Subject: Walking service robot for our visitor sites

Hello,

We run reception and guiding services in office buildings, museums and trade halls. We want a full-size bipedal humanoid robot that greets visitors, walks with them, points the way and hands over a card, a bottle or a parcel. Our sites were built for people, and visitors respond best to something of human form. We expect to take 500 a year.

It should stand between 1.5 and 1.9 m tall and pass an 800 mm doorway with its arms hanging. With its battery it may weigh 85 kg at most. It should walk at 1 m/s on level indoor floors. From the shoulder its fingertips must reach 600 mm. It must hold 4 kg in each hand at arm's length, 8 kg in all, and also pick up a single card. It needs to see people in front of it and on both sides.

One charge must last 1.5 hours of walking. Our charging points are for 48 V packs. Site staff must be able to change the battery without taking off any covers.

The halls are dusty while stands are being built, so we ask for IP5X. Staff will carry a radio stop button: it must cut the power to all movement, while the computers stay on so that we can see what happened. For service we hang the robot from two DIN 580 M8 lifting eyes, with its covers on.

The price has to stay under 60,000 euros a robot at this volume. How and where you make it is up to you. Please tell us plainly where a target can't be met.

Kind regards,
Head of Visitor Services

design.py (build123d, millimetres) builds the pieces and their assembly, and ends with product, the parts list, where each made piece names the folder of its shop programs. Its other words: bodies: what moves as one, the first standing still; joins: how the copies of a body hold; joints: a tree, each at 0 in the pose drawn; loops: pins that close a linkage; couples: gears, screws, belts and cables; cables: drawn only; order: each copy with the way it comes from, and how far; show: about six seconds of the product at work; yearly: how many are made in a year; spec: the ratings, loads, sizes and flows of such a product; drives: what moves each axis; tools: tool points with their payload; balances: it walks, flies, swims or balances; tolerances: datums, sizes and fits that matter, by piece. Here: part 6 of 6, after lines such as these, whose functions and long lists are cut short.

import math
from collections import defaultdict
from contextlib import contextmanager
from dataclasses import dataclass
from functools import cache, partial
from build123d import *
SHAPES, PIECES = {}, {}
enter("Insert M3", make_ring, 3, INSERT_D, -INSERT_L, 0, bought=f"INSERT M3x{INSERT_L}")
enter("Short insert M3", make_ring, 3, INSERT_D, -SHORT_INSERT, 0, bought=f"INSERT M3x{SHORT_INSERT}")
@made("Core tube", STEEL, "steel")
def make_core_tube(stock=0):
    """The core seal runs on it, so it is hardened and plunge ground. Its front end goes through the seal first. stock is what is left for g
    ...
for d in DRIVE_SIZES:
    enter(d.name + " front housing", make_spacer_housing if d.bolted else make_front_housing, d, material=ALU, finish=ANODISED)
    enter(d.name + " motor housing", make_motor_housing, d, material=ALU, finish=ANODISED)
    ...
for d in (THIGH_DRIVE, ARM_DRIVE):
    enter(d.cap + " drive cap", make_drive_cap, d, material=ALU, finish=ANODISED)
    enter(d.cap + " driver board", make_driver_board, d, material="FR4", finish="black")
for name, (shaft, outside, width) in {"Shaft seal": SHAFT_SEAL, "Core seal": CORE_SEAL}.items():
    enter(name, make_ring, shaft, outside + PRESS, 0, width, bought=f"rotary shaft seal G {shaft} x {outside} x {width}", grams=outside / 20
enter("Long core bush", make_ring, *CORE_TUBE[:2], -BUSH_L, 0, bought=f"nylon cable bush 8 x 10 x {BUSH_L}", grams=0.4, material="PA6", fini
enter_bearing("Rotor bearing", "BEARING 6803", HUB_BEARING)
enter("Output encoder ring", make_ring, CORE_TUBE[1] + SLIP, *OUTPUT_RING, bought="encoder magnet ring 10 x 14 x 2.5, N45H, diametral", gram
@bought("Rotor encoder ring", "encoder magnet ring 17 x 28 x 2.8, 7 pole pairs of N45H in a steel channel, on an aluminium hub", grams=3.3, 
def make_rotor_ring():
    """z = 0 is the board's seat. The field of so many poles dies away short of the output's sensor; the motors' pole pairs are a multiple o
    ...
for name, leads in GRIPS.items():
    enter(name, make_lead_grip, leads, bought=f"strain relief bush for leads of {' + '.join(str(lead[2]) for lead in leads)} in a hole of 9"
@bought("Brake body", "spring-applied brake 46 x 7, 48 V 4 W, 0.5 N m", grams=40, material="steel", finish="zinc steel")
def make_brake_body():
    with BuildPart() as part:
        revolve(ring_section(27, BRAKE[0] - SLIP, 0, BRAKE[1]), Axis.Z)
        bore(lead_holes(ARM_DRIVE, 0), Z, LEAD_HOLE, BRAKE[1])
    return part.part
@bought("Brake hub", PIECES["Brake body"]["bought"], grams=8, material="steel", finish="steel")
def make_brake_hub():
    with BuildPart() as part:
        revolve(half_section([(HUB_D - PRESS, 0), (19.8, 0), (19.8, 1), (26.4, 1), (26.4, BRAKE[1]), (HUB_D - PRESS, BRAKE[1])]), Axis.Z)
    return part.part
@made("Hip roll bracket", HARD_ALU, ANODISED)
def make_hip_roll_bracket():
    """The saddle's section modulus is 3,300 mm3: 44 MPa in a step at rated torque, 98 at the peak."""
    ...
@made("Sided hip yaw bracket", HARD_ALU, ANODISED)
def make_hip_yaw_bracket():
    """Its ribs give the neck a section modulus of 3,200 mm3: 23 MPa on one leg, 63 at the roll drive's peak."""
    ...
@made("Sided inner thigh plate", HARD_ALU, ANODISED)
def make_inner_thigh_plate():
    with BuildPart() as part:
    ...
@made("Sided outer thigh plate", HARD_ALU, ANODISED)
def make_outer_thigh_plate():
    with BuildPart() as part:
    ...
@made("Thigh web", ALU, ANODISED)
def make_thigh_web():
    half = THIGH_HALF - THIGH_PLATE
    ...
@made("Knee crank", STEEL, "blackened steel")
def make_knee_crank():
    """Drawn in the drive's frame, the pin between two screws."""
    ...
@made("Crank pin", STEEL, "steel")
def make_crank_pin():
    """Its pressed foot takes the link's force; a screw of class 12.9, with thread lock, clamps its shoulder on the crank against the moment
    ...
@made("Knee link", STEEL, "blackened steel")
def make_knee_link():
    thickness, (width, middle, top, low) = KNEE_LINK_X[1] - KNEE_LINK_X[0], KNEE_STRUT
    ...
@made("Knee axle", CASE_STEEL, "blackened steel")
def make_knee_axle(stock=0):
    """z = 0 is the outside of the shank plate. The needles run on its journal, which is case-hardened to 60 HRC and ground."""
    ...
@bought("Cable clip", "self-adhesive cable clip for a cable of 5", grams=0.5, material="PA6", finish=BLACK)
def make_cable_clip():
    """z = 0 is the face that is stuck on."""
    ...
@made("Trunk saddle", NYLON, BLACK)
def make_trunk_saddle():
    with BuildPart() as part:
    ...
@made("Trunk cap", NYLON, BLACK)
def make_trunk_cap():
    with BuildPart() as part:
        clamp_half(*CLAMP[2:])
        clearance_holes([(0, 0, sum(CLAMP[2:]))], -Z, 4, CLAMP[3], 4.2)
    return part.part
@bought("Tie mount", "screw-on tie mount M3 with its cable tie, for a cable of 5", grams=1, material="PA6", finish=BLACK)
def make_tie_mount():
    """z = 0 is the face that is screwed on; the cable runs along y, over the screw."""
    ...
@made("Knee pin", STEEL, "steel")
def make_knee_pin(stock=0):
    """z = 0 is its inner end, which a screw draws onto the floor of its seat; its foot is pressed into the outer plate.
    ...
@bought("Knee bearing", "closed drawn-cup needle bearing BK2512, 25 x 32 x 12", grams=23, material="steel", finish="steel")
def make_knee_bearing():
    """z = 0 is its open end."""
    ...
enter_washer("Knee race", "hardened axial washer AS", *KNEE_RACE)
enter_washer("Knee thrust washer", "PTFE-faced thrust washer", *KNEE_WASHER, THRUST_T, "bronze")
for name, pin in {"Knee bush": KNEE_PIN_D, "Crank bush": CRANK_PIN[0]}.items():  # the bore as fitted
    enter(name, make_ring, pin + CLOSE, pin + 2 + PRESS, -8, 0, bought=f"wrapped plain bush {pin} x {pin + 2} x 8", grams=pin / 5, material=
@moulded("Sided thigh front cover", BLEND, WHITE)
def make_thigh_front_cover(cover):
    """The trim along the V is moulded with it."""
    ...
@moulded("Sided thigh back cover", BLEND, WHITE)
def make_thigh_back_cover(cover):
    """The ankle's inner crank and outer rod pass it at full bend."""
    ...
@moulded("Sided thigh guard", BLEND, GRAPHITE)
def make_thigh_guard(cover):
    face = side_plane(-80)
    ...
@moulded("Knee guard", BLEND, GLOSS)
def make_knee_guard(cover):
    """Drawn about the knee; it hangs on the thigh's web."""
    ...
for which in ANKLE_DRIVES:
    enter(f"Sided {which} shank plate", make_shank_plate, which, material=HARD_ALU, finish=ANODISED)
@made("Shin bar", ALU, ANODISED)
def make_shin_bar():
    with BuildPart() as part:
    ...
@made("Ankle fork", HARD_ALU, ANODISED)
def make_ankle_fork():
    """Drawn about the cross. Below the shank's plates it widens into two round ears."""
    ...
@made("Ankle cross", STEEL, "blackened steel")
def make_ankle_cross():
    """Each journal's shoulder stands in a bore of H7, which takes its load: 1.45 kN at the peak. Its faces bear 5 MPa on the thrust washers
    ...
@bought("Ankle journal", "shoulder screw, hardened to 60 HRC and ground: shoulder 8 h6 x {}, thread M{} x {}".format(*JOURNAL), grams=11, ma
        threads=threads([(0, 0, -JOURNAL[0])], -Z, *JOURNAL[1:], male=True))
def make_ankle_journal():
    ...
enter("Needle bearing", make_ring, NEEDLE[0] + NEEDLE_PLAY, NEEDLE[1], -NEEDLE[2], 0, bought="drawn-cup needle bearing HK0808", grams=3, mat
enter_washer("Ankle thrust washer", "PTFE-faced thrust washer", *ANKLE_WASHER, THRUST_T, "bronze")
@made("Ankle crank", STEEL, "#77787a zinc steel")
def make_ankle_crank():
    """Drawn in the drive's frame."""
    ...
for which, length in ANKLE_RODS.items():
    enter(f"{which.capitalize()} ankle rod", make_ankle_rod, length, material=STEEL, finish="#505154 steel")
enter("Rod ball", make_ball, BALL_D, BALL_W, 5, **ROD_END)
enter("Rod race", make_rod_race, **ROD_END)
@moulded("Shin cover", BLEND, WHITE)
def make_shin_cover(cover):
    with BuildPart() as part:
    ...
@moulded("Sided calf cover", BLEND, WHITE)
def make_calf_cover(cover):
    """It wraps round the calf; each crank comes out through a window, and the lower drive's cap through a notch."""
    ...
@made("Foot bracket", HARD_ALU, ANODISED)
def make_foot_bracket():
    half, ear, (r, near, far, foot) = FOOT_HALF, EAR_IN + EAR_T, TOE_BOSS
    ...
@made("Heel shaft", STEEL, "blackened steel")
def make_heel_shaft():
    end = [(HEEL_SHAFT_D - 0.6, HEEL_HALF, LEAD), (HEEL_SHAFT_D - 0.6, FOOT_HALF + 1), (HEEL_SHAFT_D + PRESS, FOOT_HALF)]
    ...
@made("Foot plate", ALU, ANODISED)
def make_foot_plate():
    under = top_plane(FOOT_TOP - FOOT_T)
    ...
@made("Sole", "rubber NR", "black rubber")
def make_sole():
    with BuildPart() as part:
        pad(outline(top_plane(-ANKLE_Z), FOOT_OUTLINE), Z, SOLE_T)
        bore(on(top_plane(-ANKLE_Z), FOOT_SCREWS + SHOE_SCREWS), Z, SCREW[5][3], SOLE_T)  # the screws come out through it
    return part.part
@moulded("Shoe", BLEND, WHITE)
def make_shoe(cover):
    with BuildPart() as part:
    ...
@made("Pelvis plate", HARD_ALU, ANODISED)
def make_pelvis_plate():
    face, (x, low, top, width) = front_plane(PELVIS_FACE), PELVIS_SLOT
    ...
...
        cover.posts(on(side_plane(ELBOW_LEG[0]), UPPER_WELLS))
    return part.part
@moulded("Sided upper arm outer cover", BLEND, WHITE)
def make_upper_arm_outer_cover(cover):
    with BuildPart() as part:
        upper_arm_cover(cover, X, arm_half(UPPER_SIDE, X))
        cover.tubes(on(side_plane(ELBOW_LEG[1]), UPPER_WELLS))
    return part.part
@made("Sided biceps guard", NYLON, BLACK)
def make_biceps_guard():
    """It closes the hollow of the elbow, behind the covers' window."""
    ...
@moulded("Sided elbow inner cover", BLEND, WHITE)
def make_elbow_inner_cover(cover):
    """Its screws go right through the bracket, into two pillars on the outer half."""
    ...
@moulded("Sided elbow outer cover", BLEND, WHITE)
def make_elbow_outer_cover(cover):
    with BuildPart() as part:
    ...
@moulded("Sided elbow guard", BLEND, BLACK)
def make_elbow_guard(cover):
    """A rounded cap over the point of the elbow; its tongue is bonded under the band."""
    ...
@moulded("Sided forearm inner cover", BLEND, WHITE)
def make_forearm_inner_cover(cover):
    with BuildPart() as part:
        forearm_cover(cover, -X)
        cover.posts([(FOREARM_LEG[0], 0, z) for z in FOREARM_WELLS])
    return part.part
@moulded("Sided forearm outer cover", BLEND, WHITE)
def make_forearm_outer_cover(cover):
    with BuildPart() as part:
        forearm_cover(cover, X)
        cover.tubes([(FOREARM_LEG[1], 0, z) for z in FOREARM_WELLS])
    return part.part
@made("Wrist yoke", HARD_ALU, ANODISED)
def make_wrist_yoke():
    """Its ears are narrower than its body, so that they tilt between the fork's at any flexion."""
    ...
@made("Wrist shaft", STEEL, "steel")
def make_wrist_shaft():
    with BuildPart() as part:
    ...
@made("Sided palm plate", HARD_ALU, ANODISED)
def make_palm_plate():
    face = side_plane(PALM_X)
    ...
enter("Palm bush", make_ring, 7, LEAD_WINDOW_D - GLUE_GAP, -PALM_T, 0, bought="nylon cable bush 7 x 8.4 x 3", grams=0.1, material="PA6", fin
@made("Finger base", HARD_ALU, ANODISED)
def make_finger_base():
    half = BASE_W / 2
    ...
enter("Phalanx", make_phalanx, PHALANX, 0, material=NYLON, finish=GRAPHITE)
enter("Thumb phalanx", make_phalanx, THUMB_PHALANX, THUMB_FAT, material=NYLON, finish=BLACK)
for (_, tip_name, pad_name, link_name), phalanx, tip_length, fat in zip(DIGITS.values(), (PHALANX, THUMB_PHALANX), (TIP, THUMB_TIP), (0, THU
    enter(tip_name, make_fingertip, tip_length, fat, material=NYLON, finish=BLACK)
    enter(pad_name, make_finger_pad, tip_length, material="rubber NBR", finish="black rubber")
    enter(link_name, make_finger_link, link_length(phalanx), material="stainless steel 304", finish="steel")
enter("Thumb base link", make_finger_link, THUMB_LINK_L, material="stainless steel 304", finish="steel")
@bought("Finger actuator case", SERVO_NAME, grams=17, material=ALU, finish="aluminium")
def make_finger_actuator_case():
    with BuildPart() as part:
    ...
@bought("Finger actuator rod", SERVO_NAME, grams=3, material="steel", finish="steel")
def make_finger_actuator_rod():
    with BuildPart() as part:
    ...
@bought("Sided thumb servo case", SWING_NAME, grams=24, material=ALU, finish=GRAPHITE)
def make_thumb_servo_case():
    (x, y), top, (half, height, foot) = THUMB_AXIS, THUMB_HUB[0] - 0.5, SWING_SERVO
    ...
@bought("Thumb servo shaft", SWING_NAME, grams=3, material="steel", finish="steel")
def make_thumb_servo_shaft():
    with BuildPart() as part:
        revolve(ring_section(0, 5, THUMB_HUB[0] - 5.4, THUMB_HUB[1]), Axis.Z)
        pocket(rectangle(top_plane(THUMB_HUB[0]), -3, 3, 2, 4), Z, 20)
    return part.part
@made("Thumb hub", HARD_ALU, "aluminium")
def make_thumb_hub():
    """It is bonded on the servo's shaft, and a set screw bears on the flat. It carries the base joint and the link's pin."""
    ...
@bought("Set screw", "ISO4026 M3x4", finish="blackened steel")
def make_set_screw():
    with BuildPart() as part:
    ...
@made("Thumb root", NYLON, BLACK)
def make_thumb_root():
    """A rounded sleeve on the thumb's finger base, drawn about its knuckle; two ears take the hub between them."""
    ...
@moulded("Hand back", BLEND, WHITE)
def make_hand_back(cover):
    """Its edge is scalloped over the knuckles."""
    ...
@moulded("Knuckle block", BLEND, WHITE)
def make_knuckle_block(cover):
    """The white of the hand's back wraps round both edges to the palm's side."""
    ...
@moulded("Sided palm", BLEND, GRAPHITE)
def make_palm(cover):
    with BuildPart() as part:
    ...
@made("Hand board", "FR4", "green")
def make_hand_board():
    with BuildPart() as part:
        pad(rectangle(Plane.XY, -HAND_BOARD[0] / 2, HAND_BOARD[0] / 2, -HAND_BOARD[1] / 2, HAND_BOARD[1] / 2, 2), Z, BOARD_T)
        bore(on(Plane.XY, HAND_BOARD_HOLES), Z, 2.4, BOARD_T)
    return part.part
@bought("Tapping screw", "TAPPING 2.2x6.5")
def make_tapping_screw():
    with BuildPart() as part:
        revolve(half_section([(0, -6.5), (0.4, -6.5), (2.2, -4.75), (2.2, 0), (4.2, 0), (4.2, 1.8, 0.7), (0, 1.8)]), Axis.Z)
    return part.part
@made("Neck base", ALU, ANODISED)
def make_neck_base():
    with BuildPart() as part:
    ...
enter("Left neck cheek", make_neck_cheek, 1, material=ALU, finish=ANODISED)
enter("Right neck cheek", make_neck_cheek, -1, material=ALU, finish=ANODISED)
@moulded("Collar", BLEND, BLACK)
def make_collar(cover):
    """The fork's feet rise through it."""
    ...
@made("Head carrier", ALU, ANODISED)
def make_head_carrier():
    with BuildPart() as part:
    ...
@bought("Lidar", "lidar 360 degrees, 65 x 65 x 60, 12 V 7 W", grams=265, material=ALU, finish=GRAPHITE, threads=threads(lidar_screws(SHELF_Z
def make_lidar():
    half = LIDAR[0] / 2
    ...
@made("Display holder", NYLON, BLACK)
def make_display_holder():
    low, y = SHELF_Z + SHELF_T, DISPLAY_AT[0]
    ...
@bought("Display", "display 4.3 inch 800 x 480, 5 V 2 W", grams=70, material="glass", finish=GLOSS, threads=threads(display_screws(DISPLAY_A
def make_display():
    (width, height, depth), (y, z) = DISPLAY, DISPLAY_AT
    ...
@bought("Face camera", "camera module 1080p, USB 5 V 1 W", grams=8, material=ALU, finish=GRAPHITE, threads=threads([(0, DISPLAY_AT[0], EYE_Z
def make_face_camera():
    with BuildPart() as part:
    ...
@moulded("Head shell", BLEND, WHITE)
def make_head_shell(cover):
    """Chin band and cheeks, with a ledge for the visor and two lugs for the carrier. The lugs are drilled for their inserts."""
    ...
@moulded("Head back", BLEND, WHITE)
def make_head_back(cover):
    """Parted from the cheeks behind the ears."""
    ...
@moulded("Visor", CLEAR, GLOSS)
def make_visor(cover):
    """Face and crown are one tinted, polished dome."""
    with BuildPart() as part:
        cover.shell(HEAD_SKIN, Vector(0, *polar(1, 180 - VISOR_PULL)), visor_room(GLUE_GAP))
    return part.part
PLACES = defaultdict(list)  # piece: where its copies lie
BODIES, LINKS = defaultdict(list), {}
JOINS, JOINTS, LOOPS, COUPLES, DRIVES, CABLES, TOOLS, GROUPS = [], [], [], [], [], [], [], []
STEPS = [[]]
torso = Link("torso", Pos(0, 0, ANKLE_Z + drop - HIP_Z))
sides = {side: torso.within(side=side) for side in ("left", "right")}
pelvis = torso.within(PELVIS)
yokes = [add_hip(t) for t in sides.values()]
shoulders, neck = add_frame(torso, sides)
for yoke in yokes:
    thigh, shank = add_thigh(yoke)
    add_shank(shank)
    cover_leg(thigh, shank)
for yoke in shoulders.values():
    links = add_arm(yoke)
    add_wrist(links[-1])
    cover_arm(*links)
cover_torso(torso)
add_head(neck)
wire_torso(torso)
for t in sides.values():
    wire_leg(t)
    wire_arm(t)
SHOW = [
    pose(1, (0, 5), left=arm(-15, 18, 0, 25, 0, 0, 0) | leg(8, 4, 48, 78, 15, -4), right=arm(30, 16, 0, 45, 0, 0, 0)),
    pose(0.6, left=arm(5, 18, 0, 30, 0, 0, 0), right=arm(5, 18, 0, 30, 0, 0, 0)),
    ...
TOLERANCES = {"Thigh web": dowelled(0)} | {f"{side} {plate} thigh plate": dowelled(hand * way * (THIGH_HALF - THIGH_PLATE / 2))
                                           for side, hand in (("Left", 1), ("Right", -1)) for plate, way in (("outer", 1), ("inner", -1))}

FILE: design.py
def copies(piece):
    return [place * SHAPES[piece]() for place in PLACES[piece]]


if __name__ == "__main__":
    assembly = Compound(children=[
        *copies("Insert M3"),  # Insert M3
        *copies("Short insert M3"),  # Short insert M3
        *copies("Core tube"),  # Core tube
        *copies("Thigh drive front housing"),  # Thigh drive front housing
        *copies("Thigh drive motor housing"),  # Thigh drive motor housing
        *copies("Thigh drive rotor hub"),  # Thigh drive rotor hub
        *copies("Thigh drive reducer ring"),  # Thigh drive reducer ring
        *copies("Thigh drive reducer output"),  # Thigh drive reducer output
        *copies("Thigh drive reducer input"),  # Thigh drive reducer input
        *copies("Thigh drive stator"),  # Thigh drive stator

        *copies("Thigh drive rotor"),  # Thigh drive rotor
        *copies("Output flange 70"),  # Output flange 70
        *copies("Output bearing 70 inner ring"),  # Output bearing 70 inner ring
        *copies("Output bearing 70 outer ring"),  # Output bearing 70 outer ring
        *copies("Output shim 70"),  # Output shim 70
        *copies("Hip drive front housing"),  # Hip drive front housing
        *copies("Hip drive motor housing"),  # Hip drive motor housing
        *copies("Hip drive rotor hub"),  # Hip drive rotor hub
        *copies("Hip drive reducer ring"),  # Hip drive reducer ring
        *copies("Hip drive reducer output"),  # Hip drive reducer output
        *copies("Hip drive reducer input"),  # Hip drive reducer input
        *copies("Hip drive stator"),  # Hip drive stator
        *copies("Hip drive rotor"),  # Hip drive rotor
        *copies("Output flange 50"),  # Output flange 50
        *copies("Output bearing 50 inner ring"),  # Output bearing 50 inner ring
        *copies("Output bearing 50 outer ring"),  # Output bearing 50 outer ring
        *copies("Output shim 50"),  # Output shim 50
        *copies("Ankle drive front housing"),  # Ankle drive front housing
        *copies("Ankle drive motor housing"),  # Ankle drive motor housing
        *copies("Ankle drive rotor hub"),  # Ankle drive rotor hub
        *copies("Ankle drive reducer ring"),  # Ankle drive reducer ring
        *copies("Ankle drive reducer output"),  # Ankle drive reducer output
        *copies("Ankle drive reducer input"),  # Ankle drive reducer input
        *copies("Ankle drive stator"),  # Ankle drive stator
        *copies("Ankle drive rotor"),  # Ankle drive rotor
        *copies("Output flange 35"),  # Output flange 35
        *copies("Output bearing 35 inner ring"),  # Output bearing 35 inner ring
        *copies("Output bearing 35 outer ring"),  # Output bearing 35 outer ring
        *copies("Output shim 35"),  # Output shim 35
        *copies("Arm drive front housing"),  # Arm drive front housing
        *copies("Arm drive motor housing"),  # Arm drive motor housing
        *copies("Arm drive rotor hub"),  # Arm drive rotor hub
        *copies("Arm drive reducer ring"),  # Arm drive reducer ring
        *copies("Arm drive reducer output"),  # Arm drive reducer output
        *copies("Arm drive reducer input"),  # Arm drive reducer input
        *copies("Arm drive stator"),  # Arm drive stator
        *copies("Arm drive rotor"),  # Arm drive rotor
        *copies("Output flange 20"),  # Output flange 20
        *copies("Output bearing 20 inner ring"),  # Output bearing 20 inner ring
        *copies("Output bearing 20 outer ring"),  # Output bearing 20 outer ring
        *copies("Shoulder drive front housing"),  # Shoulder drive front housing
        *copies("Shoulder drive motor housing"),  # Shoulder drive motor housing
        *copies("Shoulder drive rotor hub"),  # Shoulder drive rotor hub
        *copies("Shoulder drive reducer ring"),  # Shoulder drive reducer ring
        *copies("Shoulder drive reducer output"),  # Shoulder drive reducer output
        *copies("Shoulder drive reducer input"),  # Shoulder drive reducer input
        *copies("Shoulder drive stator"),  # Shoulder drive stator
        *copies("Shoulder drive rotor"),  # Shoulder drive rotor
        *copies("Shoulder flange"),  # Shoulder flange
        *copies("Shoulder bearing inner ring"),  # Shoulder bearing inner ring
        *copies("Shoulder bearing outer ring"),  # Shoulder bearing outer ring
        *copies("Shoulder shim"),  # Shoulder shim
        *copies("Large drive cap"),  # Large drive cap
        *copies("Large driver board"),  # Large driver board
        *copies("Small drive cap"),  # Small drive cap
        *copies("Small driver board"),  # Small driver board
        *copies("Shaft seal"),  # Shaft seal
        *copies("Core seal"),  # Core seal
        *copies("Long core bush"),  # Long core bush
        *copies("Rotor bearing inner ring"),  # Rotor bearing inner ring
        *copies("Rotor bearing outer ring"),  # Rotor bearing outer ring
        *copies("Rotor encoder ring"),  # Rotor encoder ring
        *copies("Output encoder ring"),  # Output encoder ring
        *copies("Lead grip"),  # Lead grip
        *copies("Neck lead grip"),  # Neck lead grip
        *copies("Wrist lead grip"),  # Wrist lead grip
        *copies("Brake body"),  # Brake body
        *copies("Brake hub"),  # Brake hub
        *copies("Hip roll bracket"),  # Hip roll bracket
        *copies("Left hip yaw bracket"),  # Left hip yaw bracket
        *copies("Right hip yaw bracket"),  # Right hip yaw bracket
        *copies("Left inner thigh plate"),  # Left inner thigh plate
        *copies("Right inner thigh plate"),  # Right inner thigh plate
        *copies("Left outer thigh plate"),  # Left outer thigh plate
        *copies("Right outer thigh plate"),  # Right outer thigh plate
        *copies("Thigh web"),  # Thigh web
        *copies("Knee crank"),  # Knee crank
        *copies("Crank pin"),  # Crank pin
        *copies("Knee link"),  # Knee link
        *copies("Knee axle"),  # Knee axle
        *copies("Cable clip"),  # Cable clip
        *copies("Trunk saddle"),  # Trunk saddle
        *copies("Trunk cap"),  # Trunk cap
        *copies("Tie mount"),  # Tie mount
        *copies("Knee pin"),  # Knee pin
        *copies("Knee bearing"),  # Knee bearing
        *copies("Knee race"),  # Knee race
        *copies("Knee thrust washer"),  # Knee thrust washer
        *copies("Knee bush"),  # Knee bush
        *copies("Crank bush"),  # Crank bush
        *copies("Left thigh front cover"),  # Left thigh front cover
        *copies("Right thigh front cover"),  # Right thigh front cover
        *copies("Left thigh back cover"),  # Left thigh back cover
        *copies("Right thigh back cover"),  # Right thigh back cover
        *copies("Left thigh guard"),  # Left thigh guard
        *copies("Right thigh guard"),  # Right thigh guard
        *copies("Knee guard"),  # Knee guard
        *copies("Left inner shank plate"),  # Left inner shank plate
        *copies("Right inner shank plate"),  # Right inner shank plate
        *copies("Left outer shank plate"),  # Left outer shank plate
        *copies("Right outer shank plate"),  # Right outer shank plate
        *copies("Shin bar"),  # Shin bar
        *copies("Ankle fork"),  # Ankle fork
        *copies("Ankle cross"),  # Ankle cross
        *copies("Ankle journal"),  # Ankle journal
        *copies("Needle bearing"),  # Needle bearing
        *copies("Ankle thrust washer"),  # Ankle thrust washer
        *copies("Ankle crank"),  # Ankle crank
        *copies("Inner ankle rod"),  # Inner ankle rod
        *copies("Outer ankle rod"),  # Outer ankle rod
        *copies("Rod ball"),  # Rod ball
        *copies("Rod race"),  # Rod race
        *copies("Shin cover"),  # Shin cover
        *copies("Left calf cover"),  # Left calf cover
        *copies("Right calf cover"),  # Right calf cover
        *copies("Foot bracket"),  # Foot bracket
        *copies("Heel shaft"),  # Heel shaft
        *copies("Foot plate"),  # Foot plate
        *copies("Sole"),  # Sole
        *copies("Shoe"),  # Shoe
        *copies("Pelvis plate"),  # Pelvis plate
        *copies("Pelvis brace"),  # Pelvis brace
        *copies("Pelvis rib"),  # Pelvis rib
        *copies("Keel"),  # Keel
        *copies("Deck plate"),  # Deck plate
        *copies("Front plate"),  # Front plate
        *copies("Rear plate"),  # Rear plate
        *copies("Shoulder plate"),  # Shoulder plate
        *copies("Fan plate"),  # Fan plate
        *copies("Fan"),  # Fan
        *copies("Left fan duct"),  # Left fan duct
        *copies("Right fan duct"),  # Right fan duct
        *copies("Neck plate"),  # Neck plate
        *copies("Hoist socket"),  # Hoist socket
        *copies("Battery rail"),  # Battery rail
        *copies("Battery"),  # Battery
        *copies("Motion computer"),  # Motion computer
        *copies("Perception computer"),  # Perception computer
        *copies("Contactor"),  # Contactor
        *copies("Converter"),  # Converter
        *copies("Brake chopper"),  # Brake chopper
        *copies("Router"),  # Router
        *copies("Battery socket"),  # Battery socket
        *copies("Inertial unit"),  # Inertial unit
        *copies("Speaker"),  # Speaker
        *copies("Microphone array"),  # Microphone array
        *copies("Chest camera"),  # Chest camera
        *copies("Fisheye camera"),  # Fisheye camera
        *copies("Pelvis camera"),  # Pelvis camera
        *copies("Power board"),  # Power board
        *copies("Spacer"),  # Spacer
        *copies("Torso front"),  # Torso front
        *copies("Torso back"),  # Torso back
        *copies("Pillar"),  # Pillar
        *copies("Middle belly inset"),  # Middle belly inset
        *copies("Left belly inset"),  # Left belly inset
        *copies("Right belly inset"),  # Right belly inset
        *copies("Chest window"),  # Chest window
        *copies("Pelvis cover"),  # Pelvis cover
        *copies("Pelvis window"),  # Pelvis window
        *copies("Shoulder bracket"),  # Shoulder bracket
        *copies("Upper arm bracket"),  # Upper arm bracket
        *copies("Arm bracket"),  # Arm bracket
        *copies("Elbow bracket"),  # Elbow bracket
        *copies("Forearm bracket"),  # Forearm bracket
        *copies("Wrist fork"),  # Wrist fork
        *copies("Wrist cross"),  # Wrist cross
        *copies("Wrist drive case"),  # Wrist drive case
        *copies("Wrist drive rod"),  # Wrist drive rod
        *copies("Wrist drive ball"),  # Wrist drive ball
        *copies("Left shoulder front cover"),  # Left shoulder front cover
        *copies("Right shoulder front cover"),  # Right shoulder front cover
        *copies("Left shoulder back cover"),  # Left shoulder back cover
        *copies("Right shoulder back cover"),  # Right shoulder back cover
        *copies("Left upper arm inner cover"),  # Left upper arm inner cover
        *copies("Right upper arm inner cover"),  # Right upper arm inner cover
        *copies("Left upper arm outer cover"),  # Left upper arm outer cover
        *copies("Right upper arm outer cover"),  # Right upper arm outer cover
        *copies("Left biceps guard"),  # Left biceps guard
        *copies("Right biceps guard"),  # Right biceps guard
        *copies("Left elbow inner cover"),  # Left elbow inner cover
        *copies("Right elbow inner cover"),  # Right elbow inner cover
        *copies("Left elbow outer cover"),  # Left elbow outer cover
        *copies("Right elbow outer cover"),  # Right elbow outer cover
        *copies("Left elbow guard"),  # Left elbow guard
        *copies("Right elbow guard"),  # Right elbow guard
        *copies("Left forearm inner cover"),  # Left forearm inner cover
        *copies("Right forearm inner cover"),  # Right forearm inner cover
        *copies("Left forearm outer cover"),  # Left forearm outer cover
        *copies("Right forearm outer cover"),  # Right forearm outer cover
        *copies("Wrist yoke"),  # Wrist yoke
        *copies("Wrist shaft"),  # Wrist shaft
        *copies("Left palm plate"),  # Left palm plate
        *copies("Right palm plate"),  # Right palm plate
        *copies("Palm bush"),  # Palm bush
        *copies("Finger base"),  # Finger base
        *copies("Phalanx"),  # Phalanx
        *copies("Thumb phalanx"),  # Thumb phalanx
        *copies("Fingertip"),  # Fingertip
        *copies("Finger pad"),  # Finger pad
        *copies("Finger link"),  # Finger link
        *copies("Thumb tip"),  # Thumb tip
        *copies("Thumb pad"),  # Thumb pad
        *copies("Thumb link"),  # Thumb link
        *copies("Thumb base link"),  # Thumb base link
        *copies("Finger actuator case"),  # Finger actuator case
        *copies("Finger actuator rod"),  # Finger actuator rod
        *copies("Left thumb servo case"),  # Left thumb servo case
        *copies("Right thumb servo case"),  # Right thumb servo case
        *copies("Thumb servo shaft"),  # Thumb servo shaft
        *copies("Thumb hub"),  # Thumb hub
        *copies("Set screw"),  # Set screw
        *copies("Thumb root"),  # Thumb root
        *copies("Hand back"),  # Hand back
        *copies("Knuckle block"),  # Knuckle block
        *copies("Left palm"),  # Left palm
        *copies("Right palm"),  # Right palm
        *copies("Hand board"),  # Hand board
        *copies("Tapping screw"),  # Tapping screw
        *copies("Neck base"),  # Neck base
        *copies("Left neck cheek"),  # Left neck cheek
        *copies("Right neck cheek"),  # Right neck cheek
        *copies("Collar"),  # Collar
        *copies("Head carrier"),  # Head carrier
        *copies("Lidar"),  # Lidar
        *copies("Display holder"),  # Display holder
        *copies("Display"),  # Display
        *copies("Face camera"),  # Face camera
        *copies("Head shell"),  # Head shell
        *copies("Head back"),  # Head back
        *copies("Visor"),  # Visor
        *copies("Screw M5x18"),  # Screw M5x18
        *copies("Pin 4x10"),  # Pin 4x10
        *copies("Pin 4x30"),  # Pin 4x30
        *copies("Screw M2.5x20"),  # Screw M2.5x20
        *copies("Screw M2.5x10"),  # Screw M2.5x10
        *copies("Screw M4x10"),  # Screw M4x10
        *copies("Screw M6x40"),  # Screw M6x40
        *copies("Screw M3x10"),  # Screw M3x10
        *copies("Screw M3x14"),  # Screw M3x14
        *copies("Pin 3x8"),  # Pin 3x8
        *copies("Pin 3x26"),  # Pin 3x26
        *copies("Screw M2.5x25"),  # Screw M2.5x25
        *copies("Screw M3x12"),  # Screw M3x12
        *copies("Screw M3x22"),  # Screw M3x22
        *copies("Screw M3x8"),  # Screw M3x8
        *copies("Screw M4x16"),  # Screw M4x16
        *copies("Pin 3x14"),  # Pin 3x14
        *copies("Pin 3x18"),  # Pin 3x18
        *copies("Screw M4x12"),  # Screw M4x12
        *copies("Screw M5x12"),  # Screw M5x12
        *copies("Screw M3x16"),  # Screw M3x16
        *copies("Screw M4x30"),  # Screw M4x30
        *copies("Screw M5x8"),  # Screw M5x8
        *copies("Pin 5x12"),  # Pin 5x12
        *copies("Pin 5x28"),  # Pin 5x28
        *copies("Screw M6x30"),  # Screw M6x30
        *copies("Screw M8x12"),  # Screw M8x12
        *copies("Pin 5x32"),  # Pin 5x32
        *copies("Screw M5x35"),  # Screw M5x35
        *copies("Pin 3x20"),  # Pin 3x20
        *copies("Screw M2.5x12"),  # Screw M2.5x12
        *copies("Screw M4x25"),  # Screw M4x25
        *copies("Pin 5x14"),  # Pin 5x14
        *copies("Screw M6x12"),  # Screw M6x12
        *copies("Screw M3x35"),  # Screw M3x35
        *copies("Screw M3x20"),  # Screw M3x20
        *copies("Screw M5x20"),  # Screw M5x20
        *copies("Screw M5x30"),  # Screw M5x30
        *copies("Screw M4x20"),  # Screw M4x20
        *copies("Pin 2.5x8"),  # Pin 2.5x8
        *copies("Pin 2.5x14"),  # Pin 2.5x14
        *copies("Pin 2.5x18"),  # Pin 2.5x18
        *copies("Screw M2.5x6"),  # Screw M2.5x6
        *copies("Screw M3x6"),  # Screw M3x6
        *copies("Pin 2.5x20"),  # Pin 2.5x20
        *copies("Screw M2.5x5"),  # Screw M2.5x5
        *copies("Screw M3x18"),  # Screw M3x18
        *copies("Screw M5x16"),  # Screw M5x16
    ])

product = {
    "name": "Full-size biped service humanoid",
    "yearly": 500,
    "balances": True,  # it stands only under power; the legs have no brakes
    "pieces": PIECES,
    "bodies": dict(BODIES),
    "joins": JOINS,
    "joints": JOINTS,
    "loops": LOOPS,
    "couples": COUPLES,
    # Both ankle drives work each ankle axis, and both wrist drives each wrist axis: each is listed on one, with the pair's torque
    "drives": DRIVES,
    "tools": TOOLS,
    # Supply rails
    #   48 V, 100 A peak: battery with its button > socket > 60 A main fuse, precharge and contactor > power board, on 10 mm2 and screw terminals.
    #     Its branch fuses: in each leg 30 A for the three hip drives, 30 A for the knee and 15 A for the ankles; arms 2 x 10 A; neck 5 A;
    #     brake chopper 30 A. The chopper stays on the drives' side of the contactor, and holds that rail under 56 V after a stop.
    #     The controller keeps each branch's mean current under three quarters of its fuse; phase current is drawn from the rail only at speed.
    #   Each branch runs from drive to drive with its CAN pair, which has 120 ohm at both ends. In the legs it goes on from a splice in a plug.
    #     In arms and neck a pigtail of loose cores goes on from the board's pads, through its grip and the core tube, where it twists;
    #     its crimped contacts are threaded first and then clipped into their plug.
    #   48 V ahead of the contactor, on 2.5 mm2 from a 15 A fuse in the contactor's box: on the board, 10 A and 1 mm2 for the converter,
    #     so the computers stay on after a stop; 1 A for the stop circuit.
    #   12 V, 20 A: converter > each computer (5.6 and 3.8 A) on 1 mm2 with a fuse of 7.5 A; router (0.7 A) on 0.25 mm2 and fans with 2 A.
    #     The lidar takes its 0.6 A from the perception computer's fused outlet, through the head's bundle.
    #   5 V, 3 A: the computers' USB sockets > cameras, microphones, display.
    #   48 V, 2 A: a fuse on the forearm twist board > both wrist drives and the hand board.
    #   12 V, 3 A in each hand: hand board > six actuators of 0.4 A, each on a four-core lead.
    # Motors, brakes and encoders
    #   Hip roll, hip yaw (45 A peak), hip pitch (60 A): the large driver board in each drive, on the hips' trunk. Knee (60 A): the same, on its own trunk.
    #   Ankle cranks (18 A): the small driver board in each, on the shank trunk.
    #   Shoulder pitch and roll (12 A), arm twist, elbow, forearm twist, neck yaw and pitch (10 A): the small driver board in each, on
    #     the arm or neck trunk through the core tubes; its brake output lifts that drive's brake.
    #   In each rotary drive three phase leads, and one for thermistor and brake, go to the board, whose two sensors read the encoder rings.
    #   Wrist drives: their own drivers and encoders, on leads from the forearm twist board.
    #   Fingers and thumb: their own drivers and encoders, on leads from the hand board, which hangs on the forearm twist board.
    # Sensors and stop
    #   Depth cameras, inertial unit, speaker: chest camera on the perception computer, the others on the motion computer.
    #   Fisheye cameras, microphones, and by the head's bundle lidar, face camera and display: perception computer.
    #   Radio stop button > the router's receiver > stop lead > two switches in series with the contactor's coil on the power board.
    "cables": CABLES,
    "order": GROUPS + STEPS[0],
    "tolerances": TOLERANCES,
    "show": SHOW,
    "spec": {"grams": 69000, "volts": 48, "watts": 470, "run_hours": 1.5, "ip": 50, "size": [None, None, 1690]},
}
